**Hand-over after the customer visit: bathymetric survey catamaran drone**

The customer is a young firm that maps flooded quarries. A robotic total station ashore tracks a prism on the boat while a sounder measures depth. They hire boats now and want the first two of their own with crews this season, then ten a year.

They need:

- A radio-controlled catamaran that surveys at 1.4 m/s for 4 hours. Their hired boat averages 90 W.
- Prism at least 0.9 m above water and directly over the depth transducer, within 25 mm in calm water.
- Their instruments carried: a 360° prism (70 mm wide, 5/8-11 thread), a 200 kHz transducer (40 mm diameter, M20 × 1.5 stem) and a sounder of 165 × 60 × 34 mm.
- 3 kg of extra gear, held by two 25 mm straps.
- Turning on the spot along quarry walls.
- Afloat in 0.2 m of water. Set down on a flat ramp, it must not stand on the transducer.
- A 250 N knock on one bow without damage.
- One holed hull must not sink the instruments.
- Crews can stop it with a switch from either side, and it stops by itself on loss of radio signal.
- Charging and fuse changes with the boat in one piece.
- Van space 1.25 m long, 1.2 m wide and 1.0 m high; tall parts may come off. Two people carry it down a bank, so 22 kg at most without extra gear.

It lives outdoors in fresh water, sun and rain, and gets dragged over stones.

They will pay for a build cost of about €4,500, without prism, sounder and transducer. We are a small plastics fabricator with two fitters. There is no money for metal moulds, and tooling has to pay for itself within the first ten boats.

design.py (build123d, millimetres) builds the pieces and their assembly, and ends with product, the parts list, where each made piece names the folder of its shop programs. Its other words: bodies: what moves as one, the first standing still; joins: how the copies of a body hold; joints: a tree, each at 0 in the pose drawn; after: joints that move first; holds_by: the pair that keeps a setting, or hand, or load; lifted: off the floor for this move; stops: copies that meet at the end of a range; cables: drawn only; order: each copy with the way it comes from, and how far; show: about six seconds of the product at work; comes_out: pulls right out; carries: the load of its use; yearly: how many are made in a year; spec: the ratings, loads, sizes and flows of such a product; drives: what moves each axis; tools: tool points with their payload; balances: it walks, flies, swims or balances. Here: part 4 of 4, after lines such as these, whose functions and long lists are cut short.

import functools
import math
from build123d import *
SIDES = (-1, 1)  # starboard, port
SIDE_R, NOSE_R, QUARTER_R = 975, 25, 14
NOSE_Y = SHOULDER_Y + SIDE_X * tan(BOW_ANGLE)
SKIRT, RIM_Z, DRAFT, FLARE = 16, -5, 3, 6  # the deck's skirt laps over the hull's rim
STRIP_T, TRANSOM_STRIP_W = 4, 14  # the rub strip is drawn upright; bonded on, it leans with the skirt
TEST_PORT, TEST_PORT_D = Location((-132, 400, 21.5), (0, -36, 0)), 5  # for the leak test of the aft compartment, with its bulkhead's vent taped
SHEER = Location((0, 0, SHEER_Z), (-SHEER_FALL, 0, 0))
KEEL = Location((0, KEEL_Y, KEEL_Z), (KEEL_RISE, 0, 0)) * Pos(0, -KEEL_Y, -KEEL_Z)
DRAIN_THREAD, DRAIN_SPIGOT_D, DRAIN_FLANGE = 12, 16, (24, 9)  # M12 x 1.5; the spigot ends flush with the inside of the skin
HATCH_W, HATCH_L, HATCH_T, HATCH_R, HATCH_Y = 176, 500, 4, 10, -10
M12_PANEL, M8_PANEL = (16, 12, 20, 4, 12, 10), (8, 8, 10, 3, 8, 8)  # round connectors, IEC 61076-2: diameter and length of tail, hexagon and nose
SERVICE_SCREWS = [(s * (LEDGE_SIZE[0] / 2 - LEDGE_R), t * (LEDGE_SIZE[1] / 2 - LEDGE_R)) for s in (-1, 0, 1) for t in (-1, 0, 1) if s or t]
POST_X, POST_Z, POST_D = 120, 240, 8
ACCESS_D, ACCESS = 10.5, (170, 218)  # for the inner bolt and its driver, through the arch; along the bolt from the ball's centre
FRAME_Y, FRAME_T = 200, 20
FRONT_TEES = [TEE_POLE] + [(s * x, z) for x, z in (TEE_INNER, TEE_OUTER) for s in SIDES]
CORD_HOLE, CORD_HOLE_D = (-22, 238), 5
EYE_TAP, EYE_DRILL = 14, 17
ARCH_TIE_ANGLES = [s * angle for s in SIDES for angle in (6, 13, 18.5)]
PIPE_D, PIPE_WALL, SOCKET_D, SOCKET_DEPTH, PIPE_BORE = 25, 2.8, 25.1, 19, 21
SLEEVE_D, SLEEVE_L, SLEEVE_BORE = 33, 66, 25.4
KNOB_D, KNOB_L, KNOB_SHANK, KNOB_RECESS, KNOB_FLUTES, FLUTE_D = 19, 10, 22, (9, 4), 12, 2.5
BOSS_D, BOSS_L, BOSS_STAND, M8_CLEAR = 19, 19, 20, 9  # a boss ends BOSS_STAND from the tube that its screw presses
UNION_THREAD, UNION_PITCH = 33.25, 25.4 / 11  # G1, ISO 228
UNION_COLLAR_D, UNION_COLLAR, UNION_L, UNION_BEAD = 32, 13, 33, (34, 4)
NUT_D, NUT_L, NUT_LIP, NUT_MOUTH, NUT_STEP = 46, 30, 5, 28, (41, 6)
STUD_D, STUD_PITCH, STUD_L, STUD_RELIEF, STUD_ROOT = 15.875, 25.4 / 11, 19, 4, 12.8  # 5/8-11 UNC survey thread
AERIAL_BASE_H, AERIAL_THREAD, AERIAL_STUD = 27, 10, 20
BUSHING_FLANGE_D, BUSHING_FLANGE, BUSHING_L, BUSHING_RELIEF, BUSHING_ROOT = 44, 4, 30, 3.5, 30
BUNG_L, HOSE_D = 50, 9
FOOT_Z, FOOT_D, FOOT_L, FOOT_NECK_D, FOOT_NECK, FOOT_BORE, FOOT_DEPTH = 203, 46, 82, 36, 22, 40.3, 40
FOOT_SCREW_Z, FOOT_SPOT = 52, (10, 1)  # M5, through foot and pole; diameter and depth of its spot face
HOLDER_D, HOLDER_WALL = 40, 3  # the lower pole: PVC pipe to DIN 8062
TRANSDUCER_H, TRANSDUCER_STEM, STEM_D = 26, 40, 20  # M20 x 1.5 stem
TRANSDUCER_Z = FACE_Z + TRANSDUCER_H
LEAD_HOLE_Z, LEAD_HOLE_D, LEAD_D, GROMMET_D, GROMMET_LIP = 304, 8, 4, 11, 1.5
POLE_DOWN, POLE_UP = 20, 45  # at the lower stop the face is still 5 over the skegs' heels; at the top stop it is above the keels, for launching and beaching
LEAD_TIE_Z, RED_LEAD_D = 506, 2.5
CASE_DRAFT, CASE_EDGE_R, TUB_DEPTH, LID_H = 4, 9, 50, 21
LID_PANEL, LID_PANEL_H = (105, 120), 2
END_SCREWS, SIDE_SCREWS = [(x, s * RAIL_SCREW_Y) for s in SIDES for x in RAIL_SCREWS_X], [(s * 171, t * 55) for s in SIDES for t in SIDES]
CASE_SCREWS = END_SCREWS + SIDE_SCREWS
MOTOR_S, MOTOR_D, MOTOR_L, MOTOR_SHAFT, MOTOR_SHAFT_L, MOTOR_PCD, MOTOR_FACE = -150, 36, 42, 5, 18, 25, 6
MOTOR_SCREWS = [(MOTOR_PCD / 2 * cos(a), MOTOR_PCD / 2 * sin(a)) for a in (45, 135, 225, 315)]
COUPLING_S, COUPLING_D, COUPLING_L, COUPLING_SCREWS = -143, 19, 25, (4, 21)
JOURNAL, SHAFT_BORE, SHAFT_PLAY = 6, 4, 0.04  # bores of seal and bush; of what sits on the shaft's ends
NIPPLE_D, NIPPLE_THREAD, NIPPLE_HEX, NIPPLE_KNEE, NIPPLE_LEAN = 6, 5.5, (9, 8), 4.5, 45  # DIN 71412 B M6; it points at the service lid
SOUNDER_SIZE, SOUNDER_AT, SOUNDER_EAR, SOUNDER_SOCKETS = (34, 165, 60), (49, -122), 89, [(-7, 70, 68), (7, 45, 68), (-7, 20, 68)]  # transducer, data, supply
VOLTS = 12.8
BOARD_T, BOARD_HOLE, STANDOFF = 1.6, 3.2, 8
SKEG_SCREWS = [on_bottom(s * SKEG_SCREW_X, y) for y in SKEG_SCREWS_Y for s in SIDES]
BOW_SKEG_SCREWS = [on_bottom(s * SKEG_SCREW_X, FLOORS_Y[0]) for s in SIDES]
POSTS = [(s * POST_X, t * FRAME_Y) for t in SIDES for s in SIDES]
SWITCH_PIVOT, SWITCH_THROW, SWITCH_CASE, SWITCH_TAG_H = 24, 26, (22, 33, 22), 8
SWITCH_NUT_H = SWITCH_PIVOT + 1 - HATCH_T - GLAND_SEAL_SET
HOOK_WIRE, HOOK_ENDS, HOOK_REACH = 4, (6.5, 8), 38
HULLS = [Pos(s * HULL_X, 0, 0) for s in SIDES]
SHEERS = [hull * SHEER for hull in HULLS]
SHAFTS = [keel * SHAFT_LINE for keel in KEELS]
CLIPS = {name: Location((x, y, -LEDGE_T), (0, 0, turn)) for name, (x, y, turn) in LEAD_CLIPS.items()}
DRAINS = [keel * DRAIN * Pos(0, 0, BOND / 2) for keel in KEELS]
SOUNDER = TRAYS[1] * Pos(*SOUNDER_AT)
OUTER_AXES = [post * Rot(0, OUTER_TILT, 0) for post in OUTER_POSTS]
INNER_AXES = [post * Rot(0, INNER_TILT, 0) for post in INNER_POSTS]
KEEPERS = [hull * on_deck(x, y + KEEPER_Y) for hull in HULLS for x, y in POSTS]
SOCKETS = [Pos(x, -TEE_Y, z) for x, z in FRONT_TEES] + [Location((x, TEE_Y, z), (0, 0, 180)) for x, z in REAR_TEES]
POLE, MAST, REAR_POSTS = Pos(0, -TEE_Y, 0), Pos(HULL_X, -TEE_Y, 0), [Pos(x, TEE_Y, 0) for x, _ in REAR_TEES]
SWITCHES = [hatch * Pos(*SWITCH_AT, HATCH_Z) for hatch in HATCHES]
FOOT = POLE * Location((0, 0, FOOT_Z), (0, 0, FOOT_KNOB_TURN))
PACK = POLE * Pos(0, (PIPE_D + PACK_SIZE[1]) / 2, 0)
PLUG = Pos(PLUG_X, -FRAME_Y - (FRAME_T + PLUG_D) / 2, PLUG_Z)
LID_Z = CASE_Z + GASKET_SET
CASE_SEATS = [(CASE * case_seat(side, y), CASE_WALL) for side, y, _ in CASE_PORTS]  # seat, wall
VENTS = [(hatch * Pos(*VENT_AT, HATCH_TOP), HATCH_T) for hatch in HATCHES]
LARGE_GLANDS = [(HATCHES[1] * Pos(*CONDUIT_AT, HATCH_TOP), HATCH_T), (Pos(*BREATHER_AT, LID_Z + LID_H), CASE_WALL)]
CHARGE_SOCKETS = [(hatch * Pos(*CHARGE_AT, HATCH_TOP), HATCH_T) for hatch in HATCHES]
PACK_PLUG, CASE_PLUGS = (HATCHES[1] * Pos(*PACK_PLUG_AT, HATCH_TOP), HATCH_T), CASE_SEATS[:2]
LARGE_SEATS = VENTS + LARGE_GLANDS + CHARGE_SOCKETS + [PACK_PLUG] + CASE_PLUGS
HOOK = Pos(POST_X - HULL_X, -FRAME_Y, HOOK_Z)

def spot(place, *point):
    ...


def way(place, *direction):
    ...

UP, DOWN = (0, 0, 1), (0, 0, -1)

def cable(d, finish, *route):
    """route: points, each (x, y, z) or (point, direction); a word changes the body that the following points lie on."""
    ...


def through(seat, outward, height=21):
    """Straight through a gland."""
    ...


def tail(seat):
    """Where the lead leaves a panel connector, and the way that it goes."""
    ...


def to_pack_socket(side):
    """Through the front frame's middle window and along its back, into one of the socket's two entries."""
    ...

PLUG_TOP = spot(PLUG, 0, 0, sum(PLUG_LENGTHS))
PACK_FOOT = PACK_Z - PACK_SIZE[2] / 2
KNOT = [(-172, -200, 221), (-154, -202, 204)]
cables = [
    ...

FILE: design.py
    cable(HOSE_D, "#dfe3ee plastic", (PLUG_TOP, UP), (142, -215, 475), (210, -190, 552), (288, -155, 600), (364, -115, 607), (416, -85, 562), (425, -64, 482), (403, -54, 357),
          *through(LARGE_GLANDS[0][0], False, 23)),  # conduit, sealed at both ends, round the transducer's screened pair
    cable(5, "grey plastic", through(LARGE_GLANDS[0][0], False)[1], *[spot(HULLS[1], *at) for at in ((30, -42, 224), (-12, -36, 226), (-38, -70, 228), (-14, -112, 228), (26, -100, 224), (40, -64, 206))],
          (spot(SOUNDER, *SOUNDER_SOCKETS[0]), DOWN)),  # that pair, on to the sounder
    cable(4, "grey plastic", tail(PACK_PLUG[0]), *[spot(HULLS[1], *at) for at in ((-34, -142, 222), (-4, -148, 216), (26, -136, 220), (40, -116, 208))], (spot(SOUNDER, *SOUNDER_SOCKETS[2]), DOWN)),  # the sounder's supply
    cable(HOSE_D, "#dfe3ee plastic", *through(LARGE_GLANDS[1][0], True, 23), (-127, 128, 385), (-127, 142, 445), (-127, 110, 517), (-127, 34, 573), (-127, -80, 610), (-127, -193, 602),
          (-127, -259, 550), (-127, -270, 460), (spot(SOCKETS[1], 0, 0, SLEEVE_L / 2 + 2), DOWN), (spot(SOCKETS[1], 0, 0, SLEEVE_L / 2 - BUNG_L), DOWN)),  # the case's breather, an open hose glued into its bung
    cable(LEAD_D, "black rubber", "pole", (spot(POLE, 0, 0, TRANSDUCER_Z + TRANSDUCER_STEM), UP), (spot(FOOT, 0, 6, FOOT_SCREW_Z), UP), (spot(POLE, -7, 0, LEAD_HOLE_Z - 15), UP),
          (spot(POLE, PIPE_D / 2 - PIPE_WALL - GROMMET_LIP, 0, LEAD_HOLE_Z), (1, 0, 0)), (spot(POLE, PIPE_D / 2 + GROMMET_LIP, 0, LEAD_HOLE_Z), (1, 0, 0)), "boat", (55, -238, 268), (90, -228, 276), (PLUG.position, UP)),  # transducer
    cable(RED_LEAD_D, "red plastic", "pole", (spot(PACK, -14, 0, PACK_FOOT), DOWN), spot(PACK, -17, 0, PACK_FOOT - 55), spot(PACK, -6, -4, PACK_FOOT - 115),
          (spot(POLE, 0, (PIPE_D + RED_LEAD_D) / 2, LEAD_TIE_Z), DOWN), "boat", (42, -224, 440), (50, -220, 372), (52, -218, 322), *to_pack_socket(-1)),
    cable(3.5, "white plastic", "pole", (spot(PACK, 4, 0, PACK_FOOT), DOWN), spot(PACK, 8, -4, PACK_FOOT - 70), "boat", (23, -247, 520), (40, -252, 437), (54, -248, 347), (72, -242, 314), (88, -240, 345),
          (80, -236, 410), (62, -230, 472), (44, -230, 492), (30, -232, 465), (31, -236, 380), (42, -238, 336), (60, -234, 330), (68, -232, 360), (55, -242, 430), (60, -250, 462), (78, -244, 455), (82, -228, 420),
          (68, -228, 350), (62, -218, 320), *to_pack_socket(1)),  # the long return lead, wound in a hank
    cable(4, "#b9a98c plastic", spot(HOOK, HOOK_REACH + HOOK_ENDS[1] + 2, 0, 0), *KNOT, (-136, -204, 188), (-104, -208, 177), (-68, -214, 178), (-38, -224, 200), (-25, -228, 226),
          ((CORD_HOLE[0], -FRAME_Y - FRAME_T / 2, CORD_HOLE[1]), (0, 1, 0)), ((CORD_HOLE[0], FRAME_T / 2 - FRAME_Y, CORD_HOLE[1]), (0, 1, 0))),  # painter
    cable(8, "#b9a98c plastic", *KNOT),  # its knot at the hook
]


# Product

def made(material, finish, **more):
    return {"material": material, "finish": finish, **more}


def bought(name, material=None, finish=None, grams=None, **more):
    given = {"bought": name, "material": material, "finish": finish, "grams": grams, **more}
    return {key: value for key, value in given.items() if value is not None}


def stainless(name):
    return bought(name, "stainless steel 316", "stainless steel")


def thread(male, d, pitch, start, end):
    start, end = [list(p) if isinstance(p, (tuple, Vector)) else [0, 0, p] for p in (start, end)]
    return {"male": male, "d": d, "pitch": pitch, "from": start, "to": end}


def plug_threads(tail_d, tail, _, flange, nose_d, nose, pitch=1.5):
    return [thread(True, tail_d, pitch, 0, -tail), thread(True, nose_d, 1, flange, flange + nose)]


def ring_thread(panel):
    return [thread(False, panel[4], 1, 0, panel[5] - 1)]


YELLOW, WHITE, GREY, DARK, BROWN, NYLON = "#ffe61a plastic", "#fffdf4 plastic", "#787d8c plastic", "#3d424a plastic", "#4b3d38 rubber", "#eeeeee plastic"
MOTOR = "brushless outrunner motor 3642, 400 KV, 12 V 150 W, 25 A peak, shaft 5, with winding thermistor"
SWITCH = "sealed toggle switch M12, on-off, DPST, 30 A at 12 V DC, IP67"
PRISM = "360 degree survey prism, six corner cubes, 5/8-11 socket"
LINE = "in-line connector, 2 poles and screen, 500 V 10 A, screw terminals, IP68"
TIE = "nylon cable tie, 4.8 wide and 200 long"
BLOCK_NAMES = [f"{end} {side} block" for end in ("Fore", "Aft") for side in ("starboard", "port")]
CHARGE = "M12 power panel socket, 2 poles, 63 V 12 A, M16 x 1.5 tail, IP68, with screw cap and a 0.5 m lead, fused 7.5 A at 275 mm from the socket"
# "foam" is closed-cell polystyrene in the floats and closed-cell EPDM in the gaskets
# HDPE, PVC and acetal on deck are UV-stabilised grades
MADE = {
    "Hull": made("ASA", YELLOW),
    "Deck": made("ASA", YELLOW),
    "Rub strip": made("rubber CR", BROWN),
    "Transom strip": made("rubber CR", BROWN),
    "Drain socket": made("PVC", GREY),
    "Bow bulkhead": made("ABS", WHITE),
    "Aft bulkhead": made("ABS", WHITE),
    "Bow float": made("foam", "#9cc4e0 foam"),
    "Side float": made("foam", "#9cc4e0 foam"),
    "Floor": made("ABS", WHITE),
    "Skeg floor": made("ABS", WHITE),
    "Keelson": made("ABS", WHITE),
    "Hull tray": made("ABS", "#b9ad94 plastic"),
    "Chock": made("ABS", WHITE),
    "Motor bed": made("PA12", WHITE),
    "Skeg": made("PA12", DARK),
    "Bow skeg": made("PA12", DARK),
    "Stern tube": made("brass C260", "brass"),
    "Seal housing": made("brass C360", "brass"),
    "Seal support": made("brass C360", "brass"),
    "Bearing shim": made("stainless steel 316", "stainless steel"),
    "Propeller shaft": made("stainless steel 316", "stainless steel"),
    "Shaft collar": made("brass C360", "brass"),
    "Drive dog": made("brass C360", "brass"),
    "Motor mount": made("aluminium 5052-H32", "anodised aluminium"),
    "Motor hood": made("PA12", DARK),
    "Power board": made("FR4", "green"),
    "Control board": made("FR4", "green"),
    "Hatch ring": made("ABS", "#5a5148 plastic"),
    "Hatch gasket": made("foam", "#4b3320 foam"),
    "Starboard hatch": made("PC", "clear"),
    "Port hatch": made("PC", "clear"),
    "Service ledge": made("PC", "clear"),
    "Service gasket": made("foam", "#b9b4a6 foam"),
    "Service lid": made("PC", "clear"),
    "Hatch bushing": made("PVC", GREY, threads=[thread(True, UNION_THREAD, UNION_PITCH, HATCH_T + BUSHING_RELIEF, BUSHING_L)]),
    "Cable bung": made("PVC", NYLON),
    **{name: made("PA12", WHITE) for name in BLOCK_NAMES},
    "Outer post": made("stainless steel 316", "stainless steel"),
    "Inner post": made("stainless steel 316", "stainless steel"),
    "Outer spacer": made("aluminium 6061-T6", "anodised aluminium"),
    "Inner spacer": made("aluminium 6061-T6", "anodised aluminium"),
    "Front frame": made("HDPE", WHITE),
    "Rear frame": made("HDPE", WHITE),
    "Clamp boss": made("PVC", NYLON, threads=[thread(False, 8, 1.25, 0, BOSS_STAND - (SLEEVE_D - PIPE_D) / 2)]),
    "Foot boss": made("PVC", NYLON, threads=[thread(False, 8, 1.25, 0, BOSS_STAND - (FOOT_D - HOLDER_D) / 2)]),
    "Socket branch": made("PVC", GREY),
    "Case rail": made("aluminium 6063-T6", "anodised aluminium"),
    "Case tub": made("ASA", YELLOW),
    "Case gasket": made("foam", "dark grey foam"),
    "Case lid": made("ASA", YELLOW),
    "Case tray": made("ABS", WHITE),
    "Post tube": made("PVC", DARK),
    "Post cap": made("PVC", GREY),
    "Hose bung": made("PVC", GREY),
    "Mast tube": made("PVC", DARK),
    "Aerial base": made("PVC", GREY),
    "Pole tube": made("PVC", DARK),
    "Pole extension": made("PVC", DARK),
    "Prism adapter": made("acetal (POM)", DARK),
    "Foot socket": made("PVC", GREY),
    "Lower pole": made("PVC", NYLON),
    "Transducer bush": made("PVC", GREY),
    "Pole fairing": made("PA12", DARK),
}
# A bought unit has the material of its case or its chief part; a board connector is its socket and its plug in one
# Set screws and motor, mount and board screws have a polyamide locking patch (DIN 267-28); the gasket keeps the plain hatch screws taut
BOUGHT = {
    "Lap seam": bought("methacrylate adhesive resin, gap-filling", "resin", WHITE, 45),
    "Skeg screw": stainless("TAPPING 3.5x16"),  # bedded in sealant
    "Bow skeg screw": stainless("TAPPING 3.5x16"),  # likewise
    "Bilge sensor": bought("water sensor with two stainless probes, 5 V, potted", "ABS", "black plastic", 4),
    "Shaft seal": bought("rotary shaft seal 6 x 11 x 4, NBR, stainless spring", "rubber NBR", "black rubber", 0.6),
    "Shaft bush": bought("flanged plain bush 6 x 8 x 10, flange 12, three grease grooves, polymer for running in water at 2 m/s", "PPS-GF40", DARK, 0.4),
    "Grease nipple": bought("grease nipple M6, DIN 71412 B, 45 degrees, stainless", "stainless steel 303", "stainless steel", 6, threads=[thread(True, NIPPLE_D, 1, 0, -NIPPLE_THREAD)]),
    "Tube grease": bought("waterproof stern tube grease, NLGI 0, biodegradable", "grease", "#c8a050 plastic", 4),  # topped up slowly by a hand gun every ten hours, with the shaft at rest, until it shows at the bush

    "Drain plug": bought("blanking plug M12 x 1.5, hexagon head, nylon, IP68", "PA6", "black plastic", 2.5, threads=[thread(True, DRAIN_THREAD, 1.5, 0, -10)]),
    "Drain seal": bought("sealing washer M12, EPDM", "rubber EPDM", "black rubber", 0.1),
    **{f"Bearing {ring} ring": bought("BEARING 624", "stainless steel 420", "stainless steel") for ring in ("inner", "outer")},  # sealed both sides
    "Circlip": bought("bore circlip DIN 472 13 x 1, groove 13.6 x 1.1", "stainless spring steel 301", "stainless steel", 0.4),
    "Shear pin": bought("RIVET 1.2x12", "brass", "brass"),
    "Collar screw": stainless("ISO4026 M3x4"),
    "Coupling screw": stainless("ISO4026 M3x6"),
    "Right-hand propeller": bought("boat propeller 60 x 60, three blades, right-hand, 4 mm bore, drive dog", "PA6-GF30", "black plastic", 6),
    "Left-hand propeller": bought("boat propeller 60 x 60, three blades, left-hand, 4 mm bore, drive dog", "PA6-GF30", "black plastic", 6),
    "Coupling": bought("flexible beam coupling 19 x 25, bores 5 and 4, 2 N m", "aluminium 7075-T6", "aluminium", 17,
                       threads=[thread(False, 3, 0.5, (0, d / 2, z), (0, COUPLING_D / 2, z)) for d, z in zip((MOTOR_SHAFT, SHAFT_BORE), COUPLING_SCREWS)]),
    "Motor stator": bought(MOTOR, "aluminium 6061-T6", "black anodised aluminium", 30, threads=[thread(False, 3, 0.5, (x, y, 0), (x, y, -MOTOR_FACE)) for x, y in MOTOR_SCREWS]),
    "Motor windings": bought(MOTOR, "copper", "copper", 75),
    "Motor rotor": bought(MOTOR, "steel", "steel", 65),
    "Motor screw": stainless("ISO4762 M3x6"),
    "Bed insert": bought("INSERT M4x6"),
    "Mount screw": stainless("ISO7380 M4x8"),
    "Hood screw": stainless("TAPPING 3.5x13"),
    "Tray screw": stainless("TAPPING 3.5x13"),
    "Battery": bought("LiFePO4 battery 12.8 V 15 Ah, 30 A, four 33140 cells, with protection board, thermistor and 5 A charge inlet, sealed in shrink-wrap", "PVC", "#25282c plastic", 1200),
    "Battery strap": bought("hook-and-loop battery strap 20 x 400", "fabric", "black fabric", 6),
    "Speed controller": bought("brushless speed controller, sensorless, reversible, 12 V 30 A, current limit and stall cut-out, waterproof, with heat sink", "aluminium 6063-T6", "blue anodised aluminium", 55),
    "Controller tie": bought("nylon cable tie, 4.8 wide and 250 long", "PA6", NYLON, 1.4),
    "Echo sounder": bought("echo sounder and logger 200 kHz, 0.4 to 100 m, 12 V 2 W, 5 V serial output, remote on", "ABS", "#c9ccd0 plastic", 280),
    "Tray insert": bought("INSERT M4x4"),
    "Sounder screw": stainless("ISO7380 M4x8"),
    "Propeller nut": stainless("ISO10511 M4"),  # 0.5 N m over its own drag
    "Standoff": bought("brass board standoff M3, 8 high, with a 6 mm stud", "brass", "brass", 1.8,
                       threads=[thread(True, 3, 0.5, 0, -6), thread(False, 3, 0.5, STANDOFF, STANDOFF - 6)]),
    "Standoff insert": bought("INSERT M3x4"),
    "Board screw": stainless("ISO7380 M3x6"),
    "Power connector": bought("XT60 board connector with its plug, 2 poles, 30 A", "PA6", "#e8b90f plastic", 7),
    "Link connector": bought("JST VH board connector with its plug, 4 poles, 10 A", "PA6", NYLON, 3),
    **{f"{word}-pole connector": bought(f"JST XH board connector with its plug, {poles} poles, 3 A", "PA6", NYLON, 0.2 * poles) for word, poles in (("Two", 2), ("Three", 3), ("Four", 4), ("Eight", 8))},
    "Ring insert": bought("INSERT M4x6"),
    "Limiter": bought("round spacer M4 x 2.5, bore 4.3, outside 7, nylon", "PA6", "black plastic", 0.1),
    "Hatch screw": stainless("ISO7380 M4x16"),  # 0.3 N m
    "Ledge insert": bought("INSERT M3x4"),
    "Service screw": stainless("ISO7380 M3x8"),  # 0.3 N m
    "Lead clip": bought("self-adhesive locking cable clip 19 x 19, for a bundle of 10, nylon", "PA6", NYLON, 1.3),
    "Bung O-ring": bought("ORING 17.5x2", "rubber EPDM"),
    "Bung plug": bought("M8 panel plug, 4 poles, 30 V 3 A, M8 x 1 tail, IP67", "brass", "nickel plated", 6, threads=plug_threads(*M8_PANEL, pitch=1)),
    "Link socket": bought("M8 cable socket, 4 poles, 30 V 3 A, IP67", "PA6", "black plastic", 6, threads=ring_thread(M8_PANEL)),
    "Charge socket": bought(CHARGE, "brass", "nickel plated", 24, threads=[plug_threads(*M12_PANEL)[0], thread(False, M12_PANEL[4], 1, M12_PANEL[3] + M12_PANEL[5], M12_PANEL[3] + 1)]),
    "Charge cap": bought("screw cap with seal for an M12 socket, IP68", "PA6", DARK, 7, threads=[thread(True, M12_PANEL[4], 1, 0, 2 - M12_PANEL[5])]),
    "Pack plug": bought("M12 panel plug, 2 poles, 30 V 4 A, M16 x 1.5 tail, IP68", "brass", "nickel plated", 21, threads=plug_threads(*M12_PANEL)),
    "Pack socket": bought("M12 cable socket, 2 poles, 30 V 4 A, screw terminals, seal for two leads, IP67", "PA6", GREY, 20, threads=ring_thread(M12_PANEL)),
    "Case plug": bought("M12 panel plug, 8 poles, 30 V 2 A, M16 x 1.5 tail, IP68", "brass", "nickel plated", 21, threads=plug_threads(*M12_PANEL)),
    "Signal socket": bought("M12 cable socket, 8 poles, 30 V 2 A, screw terminals, IP67", "PA6", "black plastic", 23, threads=ring_thread(M12_PANEL)),
    "Switch body": bought(SWITCH, "bakelite", "black plastic", 30, threads=[thread(True, 12, 1, 0, SWITCH_PIVOT + 1)]),
    "Switch lever": bought(SWITCH, "brass", "black rubber", 5),
    "Switch seal": bought("sealing washer M12, EPDM", "rubber EPDM", "black rubber", 0.1),
    "Switch nut": bought("sealing nut M12 x 1 for a toggle switch", "brass", "nickel plated", 12, threads=[thread(False, 12, 1, 0, SWITCH_NUT_H)]),
    "Small gland": bought("cable gland M12 x 1.5, long thread, cable 3 to 6 mm, nylon, IP68", "PA6", NYLON, 4, threads=[thread(True, 12, 1.5, 0, -10)]),
    "Small gland nut": bought("locknut M12 x 1.5, nylon", "PA6", NYLON, 1, threads=[thread(False, 12, 1.5, 0, 5)]),
    "Small gland seal": bought("gland sealing washer M12, EPDM", "rubber EPDM", "white plastic", 0.1),
    "Large gland seal": bought("gland sealing washer M16, EPDM", "rubber EPDM", "white plastic", 0.2),
    "Test plug": bought("rubber blanking plug for a 5 mm hole", "rubber EPDM", "black rubber", 0.2),
    "Vent plug": bought("pressure-equalising vent plug M16 x 1.5, IP68", "PA6", GREY, 4, threads=[thread(True, 16, 1.5, 0, -10)]),
    "Large gland": bought("cable gland M16 x 1.5, long thread, cable 4.5 to 10 mm, nylon, IP68", "PA6", NYLON, 6, threads=[thread(True, 16, 1.5, 0, -10)]),
    "Large gland nut": bought("locknut M16 x 1.5, nylon", "PA6", NYLON, 1.5, threads=[thread(False, 16, 1.5, 0, 5)]),
    "Keeper screw": stainless("TAPPING 3.5x13"),
    "Post pin": bought("slotted spring pin ISO 8752 4 x 18, stainless", "stainless spring steel 301", "stainless steel", 1.1),
    "Bolt washer": bought("large washer ISO7093 M6, 18 x 1.6, stainless A4", "stainless steel 316", "stainless steel", 2.8),
    "Outer bolt": stainless("ISO4762 M6x50"),  # 6 N m
    "Inner bolt": stainless("ISO4762 M6x80"),  # 6 N m
    "Socket sleeve": bought("PVC-U slip tee 25, run bored through, socket branch", "PVC", GREY, 42),
    "Thumb screw": bought("fluted thumb screw M8 x 22, head 19, nylon", "PA6", NYLON, 4, threads=[thread(True, 8, 1.25, 0, KNOB_SHANK)]),
    "Pole coupler": bought("PVC-U long socket coupler 25", "PVC", GREY, 29),
    "Union body": bought("PVC-U union body, socket 25, male G1", "PVC", GREY, 19, threads=[thread(True, UNION_THREAD, UNION_PITCH, UNION_COLLAR + 1, UNION_L)]),
    "Union nut": bought("PVC-U union nut G1", "PVC", GREY, 31, threads=[thread(False, UNION_THREAD, UNION_PITCH, 0, NUT_L - NUT_LIP)]),
    "Socket washer": stainless("ISO7089 M5"),
    "Socket screw": stainless("ISO7380 M5x25"),
    "Rail screw": stainless("ISO7380 M5x25"),
    "Case screw": stainless("ISO7380 M4x16"),
    "Lid screw": stainless("ISO7380 M4x14"),
    "Lock nut": stainless("ISO10511 M4"),
    "Receiver": bought("radio control receiver 2.4 GHz, 5 V 0.3 W, with failsafe", "ABS", "black plastic", 15),
    "Data radio": bought("data radio 433 MHz, 5 V 0.5 W", "aluminium 6063-T6", "aluminium", 35),
    "Whip aerial": bought("whip aerial 433 MHz, M10 stud", "brass", "black rubber", 14, threads=[thread(True, AERIAL_THREAD, 1.5, 0, -AERIAL_STUD)]),
    "Prism base": bought(PRISM, "ABS", "#454a55 plastic", 140, threads=[thread(False, STUD_D, STUD_PITCH, 0, STUD_L + 3)]),
    "Prism glass": bought(PRISM, "glass", "#d9683a plastic", 160),
    "Prism cap": bought(PRISM, "ABS", "#454a55 plastic", 60),
    "Transducer": bought("depth transducer 200 kHz, 9 degree beam, M20 x 1.5 stem, IP68", "PVC", "black plastic", 110, threads=[thread(True, STEM_D, 1.5, 0, TRANSDUCER_STEM)]),
    "Foot screw": stainless("ISO7380 M5x45"),
    "Fairing screw": stainless("TAPPING 3.5x9.5"),
    "Grommet": bought("rubber grommet for an 8 mm hole and a 4 mm cable", "rubber EPDM", "black rubber", 0.3),
    "Stop tie": bought(f"releasable {TIE}", "PA6", NYLON, 1),
    "Depth tie": bought(TIE, "PA6", DARK, 1),
    "Lead tie": bought(TIE, "PA6", NYLON, 1),
    "Sounder battery": bought("lithium-ion pack 11.1 V 3 Ah, with sealed 5 A slow fuse, protection board and thermistor, shrink-wrapped, and a quick 2 A fuse in a waterproof holder in its red lead", "PVC", "#45b4f0 plastic", 170),
    "Battery tie": bought("two nylon cable ties, 4.8 wide and 200 long, joined in a ring", "PA6", NYLON, 2.9),
    "Line socket": bought(LINE, "PA6", DARK, 16),
    "Line ring": bought(LINE, "PA6", NYLON, 5),
    "Line plug": bought(LINE, "PA6", GREY, 18),
    "Plug tie": bought(TIE, "PA6", NYLON, 1.4),
    "Arch tie": bought(TIE, "PA6", NYLON, 1),
    "Eye screw": bought("eye screw M4 x 40, stainless A4", "stainless steel 316", "stainless steel", 8, threads=[thread(True, 4, 0.7, 2 - EYE_TAP, 10)]),
    "Snap hook": bought("snap hook 55 x 4, stainless A4", "stainless steel 316", "stainless steel", 12),
}


def one(name, k=0):
    return f"{name}-{k + 1}"


def some(name, count, k=0):
    """The k-th set of count copies."""
    return [one(name, k * count + i) for i in range(count)]


def put(copies, direction=UP, travel=60):
    return {"put": [copies] if isinstance(copies, str) else copies, "from": list(direction), "travel": travel}


def first(copy):
    return {"put": [copy]}


def steer(copies, *moves):
    """moves: direction and length, from its place outward."""
    return {"put": [copies] if isinstance(copies, str) else copies, "path": [list(Vector(direction) * length) for direction, length in moves]}


def tie(copies):
    return {"put": [copies] if isinstance(copies, str) else copies, "in_place": "tied"}


def group(name, *steps):
    return {"group": name, "steps": list(steps)}


NAMES = ("starboard", "port")
HATCH_NAMES = ("Starboard hatch-1", "Port hatch-1")
PROPELLERS = ("Right-hand propeller-1", "Left-hand propeller-1")
OFF_SHEER, OFF_KEEL, TO_KEEL = way(SHEER, 0, 0, 1), way(KEEL, 0, 0, 1), way(KEEL, 0, 0, -1)
ASTERN, AHEAD, OFF_SHAFT = way(SHAFTS[0], 0, 0, 1), way(SHAFTS[0], 0, 0, -1), way(SHAFTS[0], 0, 1, 0)
CONNECTORS = [[one("Link connector", k), one("Eight-pole connector", k), *some("Power connector", 2, k), *some("Two-pole connector", 3, k), *some("Three-pole connector", 2, k)] for k in (0, 1)]
CONNECTORS.append(some("Eight-pole connector", 2, 1) + some("Four-pole connector", 2))
BOARD_NAMES = ("Power board-1", "Power board-2", "Control board-1")
FRAME_NAMES, SPACERS = ("Front frame-1", "Rear frame-1"), (("Outer spacer", OUTER_AXES), ("Inner spacer", INNER_AXES))


def posts_of(k):
    """The posts of one hull, in the order of its blocks."""
    return [one(name, 2 * k + t) for t in (0, 1) for name in ("Outer post", "Inner post")[::1 - 2 * k]]


def board_steps(k, up):
    return [group(f"board {k + 1}", first(BOARD_NAMES[k]), put(CONNECTORS[k], up)), put(f"@board {k + 1}", up), put(some("Board screw", 4, k), up)]


def gasketed(fitting, seat):
    """A fitting in an M16 hole, with its seal and its nut."""
    k = LARGE_SEATS.index(seat)
    return one("Large gland seal", k), fitting, one("Large gland nut", k)


def deck_steps(k):
    my, posts = functools.partial(one, k=k), posts_of(k)
    return [
        first(my("Deck")), put(my("Rub strip"), OFF_SHEER, 160), group(f"{NAMES[k]} ring", first(my("Hatch ring")), put(some("Ring insert", 12, k))), put(f"@{NAMES[k]} ring", DOWN, 140),
        put([my(name) for name in BLOCK_NAMES], DOWN, 100), *[put(one("Keeper screw", i), way(KEEPERS[i], 0, 0, 1)) for i in range(4 * k, 4 * k + 4)],
        *[group("hook", first("Inner post-1"), put("Snap hook-1", DOWN, 80))] * (k == 0),  # clipped on through its gate when the boat is rigged
        *[put("@hook" if post == "Inner post-1" else post, UP, 120) for post in posts],
        *[put(pin, (-x / POST_X, 0, 0), 30) for pin, (x, _) in zip(some("Post pin", 4, k), POSTS)],
    ]


def drive_steps(k):
    """The housing's bond cures with shaft and bearing in it."""
    my, side, out = functools.partial(one, k=k), NAMES[k], (UP, 220)
    return [
        group(f"{side} tube", first(my("Stern tube")), put(my("Shaft bush"), ASTERN, 20)), put(f"@{side} tube", ASTERN, 300),
        group(f"{side} seal", first(my("Seal housing")), put(my("Shaft seal"), AHEAD, 20), put(my("Seal support"), AHEAD, 20), put(my("Grease nipple"), OFF_SHAFT, 20)),
        steer(f"@{side} seal", (AHEAD, 16), out),
        group(f"{side} shaft", first(my("Propeller shaft")), put(my("Drive dog"), ASTERN), put(my("Shear pin"), OFF_SHAFT, 20)), put(f"@{side} shaft", ASTERN, 380),
        steer([my("Bearing inner ring"), my("Bearing outer ring")], (AHEAD, 31), out), steer(my("Bearing shim"), (AHEAD, 30), out), steer(my("Circlip"), (AHEAD, 30), out),
        steer(my("Shaft collar"), (AHEAD, 27), out), put(my("Collar screw"), OFF_SHAFT, 160), steer(my("Coupling"), (AHEAD, 14), out),
        group(f"{side} motor", {"put": [my("Motor stator"), my("Motor windings"), my("Motor rotor")]}, put(my("Motor mount"), ASTERN), put(some("Motor screw", 4, k), ASTERN)),
        steer(f"@{side} motor", (AHEAD, 14), out), put(some("Mount screw", 4, k), OFF_SHAFT, 160), put(some("Coupling screw", 2, k), OFF_SHAFT, 160),
        {"put": [my("Tube grease")], "in_place": "poured"}, put(my("Motor hood"), OFF_SHAFT, 160), put(some("Hood screw", 2, k), OFF_SHAFT, 160),
        put(PROPELLERS[k], ASTERN, 100), put(my("Propeller nut"), ASTERN, 100),
    ]


def hatch_steps(k):
    my = functools.partial(one, k=k)
    fittings = [(my("Small gland seal"), my("Small gland"), my("Small gland nut")), gasketed(my("Vent plug"), VENTS[k]), gasketed(my("Charge socket"), CHARGE_SOCKETS[k])]
    seals, bodies, nuts = map(list, zip(*fittings, *[gasketed("Large gland-1", LARGE_GLANDS[0]), gasketed("Pack plug-1", PACK_PLUG)] * k))
    return [
        first(HATCH_NAMES[k]), put(my("Hatch bushing"), DOWN),
        group(f"{NAMES[k]} bung", first(my("Cable bung")), put(my("Bung O-ring"), DOWN, 20), put(my("Bung plug"), DOWN, 20), put(my("Link socket"), DOWN, 20)), put(f"@{NAMES[k]} bung", UP, 80),
        put(one("Union nut", 2 + k)), put([my("Switch body"), my("Switch lever")], DOWN, 80), put(my("Switch seal")), put(my("Switch nut")),
        put(seals), put(bodies), put(nuts, DOWN), put(my("Charge cap")),
        group(f"{NAMES[k]} ledge", first(my("Service ledge")), put(some("Ledge insert", len(SERVICE_SCREWS), k)), put(some("Lead clip", len(CLIPS), k), DOWN)), put(f"@{NAMES[k]} ledge", DOWN),
    ]


def hull_steps(k):
    my, side = functools.partial(one, k=k), NAMES[k]
    sounder = [put(some("Tray insert", 2), OFF_KEEL), put("Echo sounder-1", OFF_KEEL, 120), put(some("Sounder screw", 2), OFF_KEEL, 120)] * k
    return [
        first(my("Hull")), put(my("Skeg"), TO_KEEL, 140), put(my("Motor bed"), OFF_KEEL, 160), put(some("Bed insert", 4, k), OFF_SHAFT, 160), put(my("Skeg floor"), OFF_KEEL, 160),
        *[put(screw, way(KEEL * place, 0, 0, 1), 120) for screw, place in zip(some("Skeg screw", len(SKEG_SCREWS), k), SKEG_SCREWS)],
        *[put(my(f"Drain {part}"), way(DRAINS[k], 0, 0, 1), 40) for part in ("socket", "seal", "plug")],
        put(my("Keelson"), OFF_KEEL, 160), put(my("Bilge sensor"), OFF_KEEL, 160), *drive_steps(k),
        put(some("Floor", 3, k), OFF_KEEL, 160), put(my("Bow skeg"), TO_KEEL, 140),
        *[put(screw, way(KEEL * place, 0, 0, 1), 120) for screw, place in zip(some("Bow skeg screw", len(BOW_SKEG_SCREWS), k), BOW_SKEG_SCREWS)],
        put(some("Side float", 2, k), OFF_KEEL, 160), put([my("Bow bulkhead"), my("Aft bulkhead")], OFF_SHEER, 160), put(my("Bow float"), OFF_SHEER, 160),
        group(f"{side} deck", *deck_steps(k)), put(f"@{side} deck", OFF_SHEER, 160), {"put": [my("Lap seam")], "in_place": "poured"},
        put(my("Transom strip"), (0, 1, 0)), put(my("Test plug"), way(SHEER * TEST_PORT, 0, 0, 1)),
        group(f"{side} tray", first(my("Hull tray")), put(some("Chock", 2, k) + some("Standoff insert", 4, k), OFF_KEEL), put(some("Standoff", 4, k), OFF_KEEL), *board_steps(k, OFF_KEEL),
              put(my("Speed controller"), OFF_KEEL), tie(my("Controller tie")), *sounder, put(my("Battery"), OFF_KEEL, 120), tie(some("Battery strap", 2, k))),
        put(f"@{side} tray", UP, 220), put(some("Tray screw", 4, k), OFF_KEEL, 220), put(my("Hatch gasket")), put(some("Limiter", 12, k)),
        group(f"{side} hatch", *hatch_steps(k)), put(f"@{side} hatch", UP, 100), put(some("Hatch screw", 12, k)),
        put(my("Service gasket")), put(my("Service lid")), put(some("Service screw", len(SERVICE_SCREWS), k)),
    ]


def case_steps():
    fittings = [gasketed(one("Case plug", k), CASE_PLUGS[k]) for k in (0, 1)] + [("Small gland seal-3", "Small gland-3", "Small gland nut-3")]
    steps = [first("Case tub-1"), put("Case tray-1", UP, 80), put(some("Standoff", 4, 2), UP, 80), *board_steps(2, UP), put(["Receiver-1", "Data radio-1"], UP, 80)]
    for (seal, body, nut), (seat, _) in zip(fittings, CASE_SEATS):
        steps += [put(seal, way(seat, 0, 0, 1)), put(body, way(seat, 0, 0, 1)), steer(nut, (way(seat, 0, 0, -1), 14), (UP, 80))]
    return steps


def frame_steps(t):
    """t: 0 in front, 1 at the rear."""
    sockets, outward, inward = (range(5), range(5, 7))[t], (0, SIDES[t], 0), (0, -SIDES[t], 0)
    steps = [first(FRAME_NAMES[t])]
    steps += [put(one(name, i), way(axes[i], 0, 0, -1), 80) for name, axes in SPACERS for i in (t, t + 2)]
    for i in sockets:
        steps += [group(f"socket {i + 1}", first(one("Socket sleeve", i)), put(one("Socket branch", i), inward), put(one("Clamp boss", i), outward)), put(f"@socket {i + 1}", outward)]
    steps += [put(one("Case rail", t), inward), put(some("Rail screw", 4, t), inward)]
    return steps + ([put("Eye screw-1")] if t else [put(some("Socket washer", 6), inward), put(some("Socket screw", 6), inward)])


def bolt_steps(*places):
    return [put(copy, way(axes[i], 0, 0, 1), travel) for i in places for bolt, axes, offset, length in (("Outer bolt", OUTER_AXES, 0, 60), ("Inner bolt", INNER_AXES, 4, ACCESS[1]))
            for copy, travel in ((one("Bolt washer", i + offset), 20), (one(bolt, i), length))]


def hull_joins(k):
    my, blocks = functools.partial(one, k=k), [one(name, k) for name in BLOCK_NAMES]
    bulkheads = (my("Bow bulkhead"), my("Aft bulkhead"))
    glued = [(name, my("Hull")) for name in (my("Lap seam"), my("Motor bed"), my("Skeg"), my("Skeg floor"), my("Drain socket"), my("Keelson"), my("Bow skeg"), *bulkheads, *some("Floor", 3, k), *some("Side float", 2, k))]
    glued += [(name, my("Deck")) for name in (my("Lap seam"), *bulkheads, my("Rub strip"), my("Transom strip"), my("Hatch ring"), my("Hatch gasket"), *blocks)]
    glued += [(my("Skeg"), my("Stern tube")), (my("Seal housing"), my("Stern tube")), (my("Bow float"), my("Bow bulkhead")), (my("Bilge sensor"), my("Keelson"))]
    glued += [(my("Hatch bushing"), HATCH_NAMES[k]), *[(chock, my("Hull tray")) for chock in some("Chock", 2, k)], *zip(posts_of(k), blocks)]
    glued += [(name, my("Service ledge")) for name in (HATCH_NAMES[k], my("Service gasket"), *some("Lead clip", len(CLIPS), k))]
    inserts = [("Service ledge", some("Ledge insert", len(SERVICE_SCREWS), k)), ("Motor bed", some("Bed insert", 4, k)), ("Hatch ring", some("Ring insert", 12, k)),
               ("Hull tray", some("Standoff insert", 4, k) + some("Tray insert", 2) * k)]
    pressed = [(copy, my(holder)) for holder, copies in inserts for copy in copies]  # the knurled inserts are set hot
    pressed += [(my("Shaft seal"), my("Seal housing")), (my("Shaft bush"), my("Stern tube")), *zip(2 * some("Post pin", 4, k), posts_of(k) + blocks)]
    tied = [(strap, held) for strap in some("Battery strap", 2, k) for held in (my("Battery"), my("Hull tray"))] + [(my("Controller tie"), my(held)) for held in ("Speed controller", "Hull tray")]
    snapped = [(my("Test plug"), my("Deck")), (my("Circlip"), my("Seal housing"))]
    return [[*pair, how] for how, pairs in (("glue", glued), ("press", pressed), ("tie", tied), ("snap", snapped), ("stake", [(my("Shear pin"), my("Drive dog"))])) for pair in pairs]


POLE_TIES = ["Stop tie-1", "Depth tie-1", "Lead tie-1"]
POLE_BODY = ["Pole tube-1", "Pole coupler-1", "Pole extension-1", "Union body-1", "Union nut-1", "Prism adapter-1", "Prism base-1", "Prism glass-1", "Prism cap-1", "Foot socket-1", "Foot boss-1",
             "Foot screw-1", "Thumb screw-8", "Grommet-1", "Lower pole-1", "Transducer bush-1", "Transducer-1", "Pole fairing-1", "Fairing screw-1", "Sounder battery-1", *POLE_TIES, *some("Battery tie", 2)]
TURNING = ("Motor rotor", "Coupling", "Propeller shaft", "Shaft collar", "Collar screw", "Bearing inner ring", "Drive dog", "Shear pin", "Propeller nut")
TURNS = 360 * 6

product = {
    "name": "Bathymetric survey catamaran",
    "yearly": 10,
    "balances": True,
    "pieces": {**{name: {"folder": name.lower().replace(" ", "_"), **entry} for name, entry in MADE.items()}, **BOUGHT},
    "bodies": {
        "boat": ["Front frame-1"],
        **{f"{side} propeller": [PROPELLERS[k], *some("Coupling screw", 2, k), *[one(name, k) for name in TURNING]] for k, side in enumerate(NAMES)},
        **{f"{side} switch": [one("Switch lever", k)] for k, side in enumerate(NAMES)},
        "pole": POLE_BODY,
        "pole clamp": ["Thumb screw-1"],
    },
    "joins": [
        *hull_joins(0), *hull_joins(1),
        *[[plug, board, "solder"] for board, plugs in zip(BOARD_NAMES, CONNECTORS) for plug in plugs],
        *[[one(stub, i), one("Socket sleeve", i), "glue"] for stub in ("Socket branch", "Clamp boss") for i in range(len(SOCKETS))],
        *[[one("Socket branch", i), FRAME_NAMES[i >= len(FRONT_TEES)], "press"] for i in range(len(SOCKETS))],
        *[[one(name, i), FRAME_NAMES[i % 2], "press"] for name, axes in SPACERS for i in range(len(axes))],
        *[[a, b, "glue"] for a, b in (("Case tray-1", "Case tub-1"), ("Case gasket-1", "Case tub-1"), ("Foot boss-1", "Foot socket-1"), ("Post cap-1", "Post tube-1"), ("Post cap-2", "Post tube-2"),
                                      ("Union body-2", "Mast tube-1"), ("Union body-1", "Pole extension-1"), ("Pole extension-1", "Pole coupler-1"), ("Pole coupler-1", "Pole tube-1"),
                                      ("Transducer bush-1", "Lower pole-1"))],
        *[[unit, "Case tray-1", "glue"] for unit in ("Receiver-1", "Data radio-1")],  # on self-adhesive hook-and-loop pads
        ["Grommet-1", "Pole tube-1", "snap"], ["Snap hook-1", "Inner post-1", "linked"],
        *[[copy, "Pole tube-1", "tie"] for copy in POLE_TIES + some("Battery tie", 2)],
        *[[copy, "Sounder battery-1", "tie"] for copy in some("Battery tie", 2)],
        *[[copy, "Rear frame-1", "tie"] for copy in some("Arch tie", len(ARCH_TIE_ANGLES))],
        ["Plug tie-1", "Front frame-1", "tie"], ["Plug tie-1", "Line socket-1", "tie"],
    ],
    "joints": [
        *[{"name": f"{side} propeller", "type": "hinge", "on": "boat", "moves": f"{side} propeller", "at": list(SHAFTS[k].position), "axis": ASTERN} for k, side in enumerate(NAMES)],
        *[{"name": f"{side} switch", "type": "hinge", "on": "boat", "moves": f"{side} switch", "at": list(spot(SWITCHES[k], 0, 0, SWITCH_PIVOT)), "axis": [1, 0, 0], "range": [0, SWITCH_THROW],
           "holds_by": [one("Switch lever", k), one("Switch body", k)]} for k, side in enumerate(NAMES)],
        # Mast, rear posts and lower pole are set by thumb screws like the pole, and the pole can also be turned as far as its leads allow
        {"name": "pole clamp", "type": "screw", "on": "boat", "moves": "pole clamp", "at": list(SOCKETS[0].position), "axis": [0, 1, 0], "pitch": 1.25, "range": [-360 * BOSS_STAND / 1.25, 0], "comes_out": True},
        {"name": "pole", "type": "slide", "on": "boat", "moves": "pole", "at": list(SOCKETS[0].position), "axis": list(UP), "range": [-POLE_DOWN, POLE_UP], "after": {"pole clamp": -360},
         "holds_by": ["Thumb screw-1", "Pole tube-1"], "lifted": True},  # lowered afloat: at its lower stop the face is 5 over the skegs' heels
    ],
    # The stop ties hold by friction, and catch the pole's 12 N when its screw is eased.
    "stops": [{"joint": "pole", "at": POLE_UP, "between": ["Stop tie-1", "Socket sleeve-1"]}, {"joint": "pole", "at": -POLE_DOWN, "between": ["Depth tie-1", "Socket sleeve-1"]}],
    # 400 rpm/V is 0.024 N m/A, direct: 10.5 A rated, 25 A peak. Each propeller pulls 23 N at 4,000 rpm and 0.2 N m, and 9 N at 3,100 rpm and the survey speed of 1.4 m/s.
    # Lip and grease take 0.02 N m more.
    "drives": [{"joint": f"{side} propeller", "by": [one("Motor stator", k), one("Motor rotor", k)], "rated": 0.25, "peak": 0.6, "speed": 24000, "brake": False} for k, side in enumerate(NAMES)],
    # The transducer, the tool proper, hangs on the pole; extra gear rides on the case, strapped to the slots in both rails.
    "tools": [{"on": "Case lid-1", "at": [0, 0, LID_Z + LID_H + LID_PANEL_H], "payload_kg": 3}],
    "carries": [{"on": ["Case lid-1"], "newtons": 30}],
    # Rails
    #   12.8 V drive, each hull by itself: battery (30 A) > one pole of the deck switch > XT60 > 30 A fuse > relay > XT60 > speed controller > motor; 2.5 mm2, and 1.5 mm2 in the three phases.
    #     The controller is set to 25 A for two seconds and 12 A after that, and cuts out on a stall. With its switch off, a hull's board gets nothing from its battery.
    #   14.6 V charge, 5 A, each hull: capped socket on the hatch > 7.5 A fuse in its lead > the battery's charge inlet and protection board.
    #   12.8 V control, 0.4 A: a 2 A fuse and a diode on each power board feed one rail in the cross cable (4 x 0.75 mm2), so either battery keeps it up and neither feeds the other.
    #     That rail > other pole of the starboard switch > cross cable > other pole of the port switch > both relay coils, and both signal cables > control board.
    #     Either switch therefore drops both relays; the control board arms them through a transistor, and lets go when the receiver's signal is lost.
    #   5 V, 1 A: converter on the control board > mixer, receiver, data radio, and the pull-ups of thermistors and bilge sensors.
    #   11.1 V, 0.2 A: pack on the pole, sealed 5 A fuse > red lead, with a changeable 2 A fuse, and white lead > plug on the port hatch > echo sounder, which the control rail wakes.
    # Signals
    #   Throttle and arming: control board > signal cable (8 cores) > power board > speed controller. The motors have no encoder and no brake.
    #   Each battery's voltage, motor thermistor and bilge sensor > power board > signal cable > control board, which throttles a motor back from 90 C and warns the shore.
    #   Transducer, 300 V bursts > screened black lead > in-line connector > conduit > echo sounder > port power board > signal cable > control board > data radio > coaxial lead > whip.
    # Harness
    #   A lead that passes glands is threaded on the bench, bare end first, and then gets its screw-terminal connector; a hatch, its signal cable and its rear post are one unit.
    #   The pole comes off with the pack's socket, the foot's cross screw, the stop tie and its thumb screw; foot, transducer and lead stay on the in-line connector.
    #   A hull comes off with four bolts, its bung, its signal socket, which passes the post's tee, and to port the in-line connector and the pack's socket.
    "cables": cables,
    "order": [
        *hull_steps(0),
        group("front frame", *frame_steps(0)), put("@front frame", UP, 300), group("rear frame", *frame_steps(1)), put("@rear frame", UP, 300), *bolt_steps(0, 1),
        group("port hull", *hull_steps(1)), put("@port hull", DOWN, 200), *bolt_steps(2, 3),
        group("case", *case_steps()),
        put("@case", UP, 280), put("Case gasket-1", UP, 220), put(some("Limiter", len(CASE_SCREWS), 2), UP, 220),
        group("lid", first("Case lid-1"), put("Large gland seal-4"), put("Large gland-2"), put("Large gland nut-4", DOWN)), put("@lid", UP, 220),
        put(some("Case screw", len(END_SCREWS)) + some("Lid screw", len(SIDE_SCREWS)), UP, 220), put(some("Lock nut", len(CASE_SCREWS)), DOWN, 280),
        *[steer(one("Signal socket", k), (way(CASE_PLUGS[k][0], 0, 0, 1), 24), (UP, 220)) for k in (0, 1)], put("Pack socket-1", UP, 220),
        *[step for k in (0, 1) for step in (group(f"{NAMES[k]} post", first(one("Post tube", k)), put(one("Post cap", k)), put(one("Small gland", 3 + k))), put(f"@{NAMES[k]} post", UP, 260))],
        put("Hose bung-1", UP, 220),
        group("mast", first("Mast tube-1"), put("Union body-2"), put("Aerial base-1"), put("Union nut-2"), put("Whip aerial-1")), put("@mast", UP, 220),
        group("pole", first("Pole tube-1"), put("Pole coupler-1"), put("Pole extension-1"), put("Union body-1"), put("Prism adapter-1"), put("Union nut-1"),
              put(["Prism base-1", "Prism glass-1", "Prism cap-1"])),
        put("@pole", UP, 560), put(some("Thumb screw", 5), (0, -1, 0)), put(["Thumb screw-6", "Thumb screw-7"], (0, 1, 0)), tie(POLE_TIES),
        put("Grommet-1", (1, 0, 0), 20), group("foot socket", first("Foot socket-1"), put("Foot boss-1", way(FOOT, 0, -1, 0))), put("@foot socket", DOWN, 290),
        put("Foot screw-1", way(FOOT, 1, 0, 0)),
        group("foot", first("Lower pole-1"), put("Transducer bush-1", DOWN), put("Transducer-1", DOWN), put("Pole fairing-1", DOWN, 120), put("Fairing screw-1", (0, -1, 0))),
        put("@foot", DOWN, 260), put("Thumb screw-8", way(FOOT, 0, -1, 0)),
        put("Sounder battery-1", (0, 1, 0)), tie(some("Battery tie", 2)),
        put(["Line socket-1", "Line ring-1", "Line plug-1"], UP, 160), tie("Plug tie-1"), tie(some("Arch tie", len(ARCH_TIE_ANGLES))),
    ],
    "show": [
        {"move": {"pole clamp": -360}, "seconds": 0.4},
        {"move": {"pole": POLE_UP}, "seconds": 0.5},  # for launching
        {"move": {"pole": 0}, "seconds": 0.5},  # afloat, to sounding depth
        {"move": {"pole clamp": 0, "starboard switch": SWITCH_THROW, "port switch": SWITCH_THROW}, "seconds": 0.5},
        {"move": {"starboard propeller": -TURNS, "port propeller": TURNS}, "seconds": 2, "steady": True},  # along a survey line
        {"move": {"starboard propeller": -1.5 * TURNS, "port propeller": 0.5 * TURNS}, "seconds": 1, "steady": True},  # turning on the spot
        {"move": {"starboard propeller": -2.5 * TURNS, "port propeller": 1.5 * TURNS}, "seconds": 2, "steady": True},
    ],
    "spec": {"grams": 17500, "volts": VOLTS, "watts": 90, "run_hours": 4,
             "loads": [{"on": "Rub strip-1", "newtons": 250, "way": [0, 1, 0], "at": list(spot(SHEERS[0], 0, NOSE_Y - NOSE_R - STRIP_T, -SKIRT / 2))}]},  # a knock on one bow
}
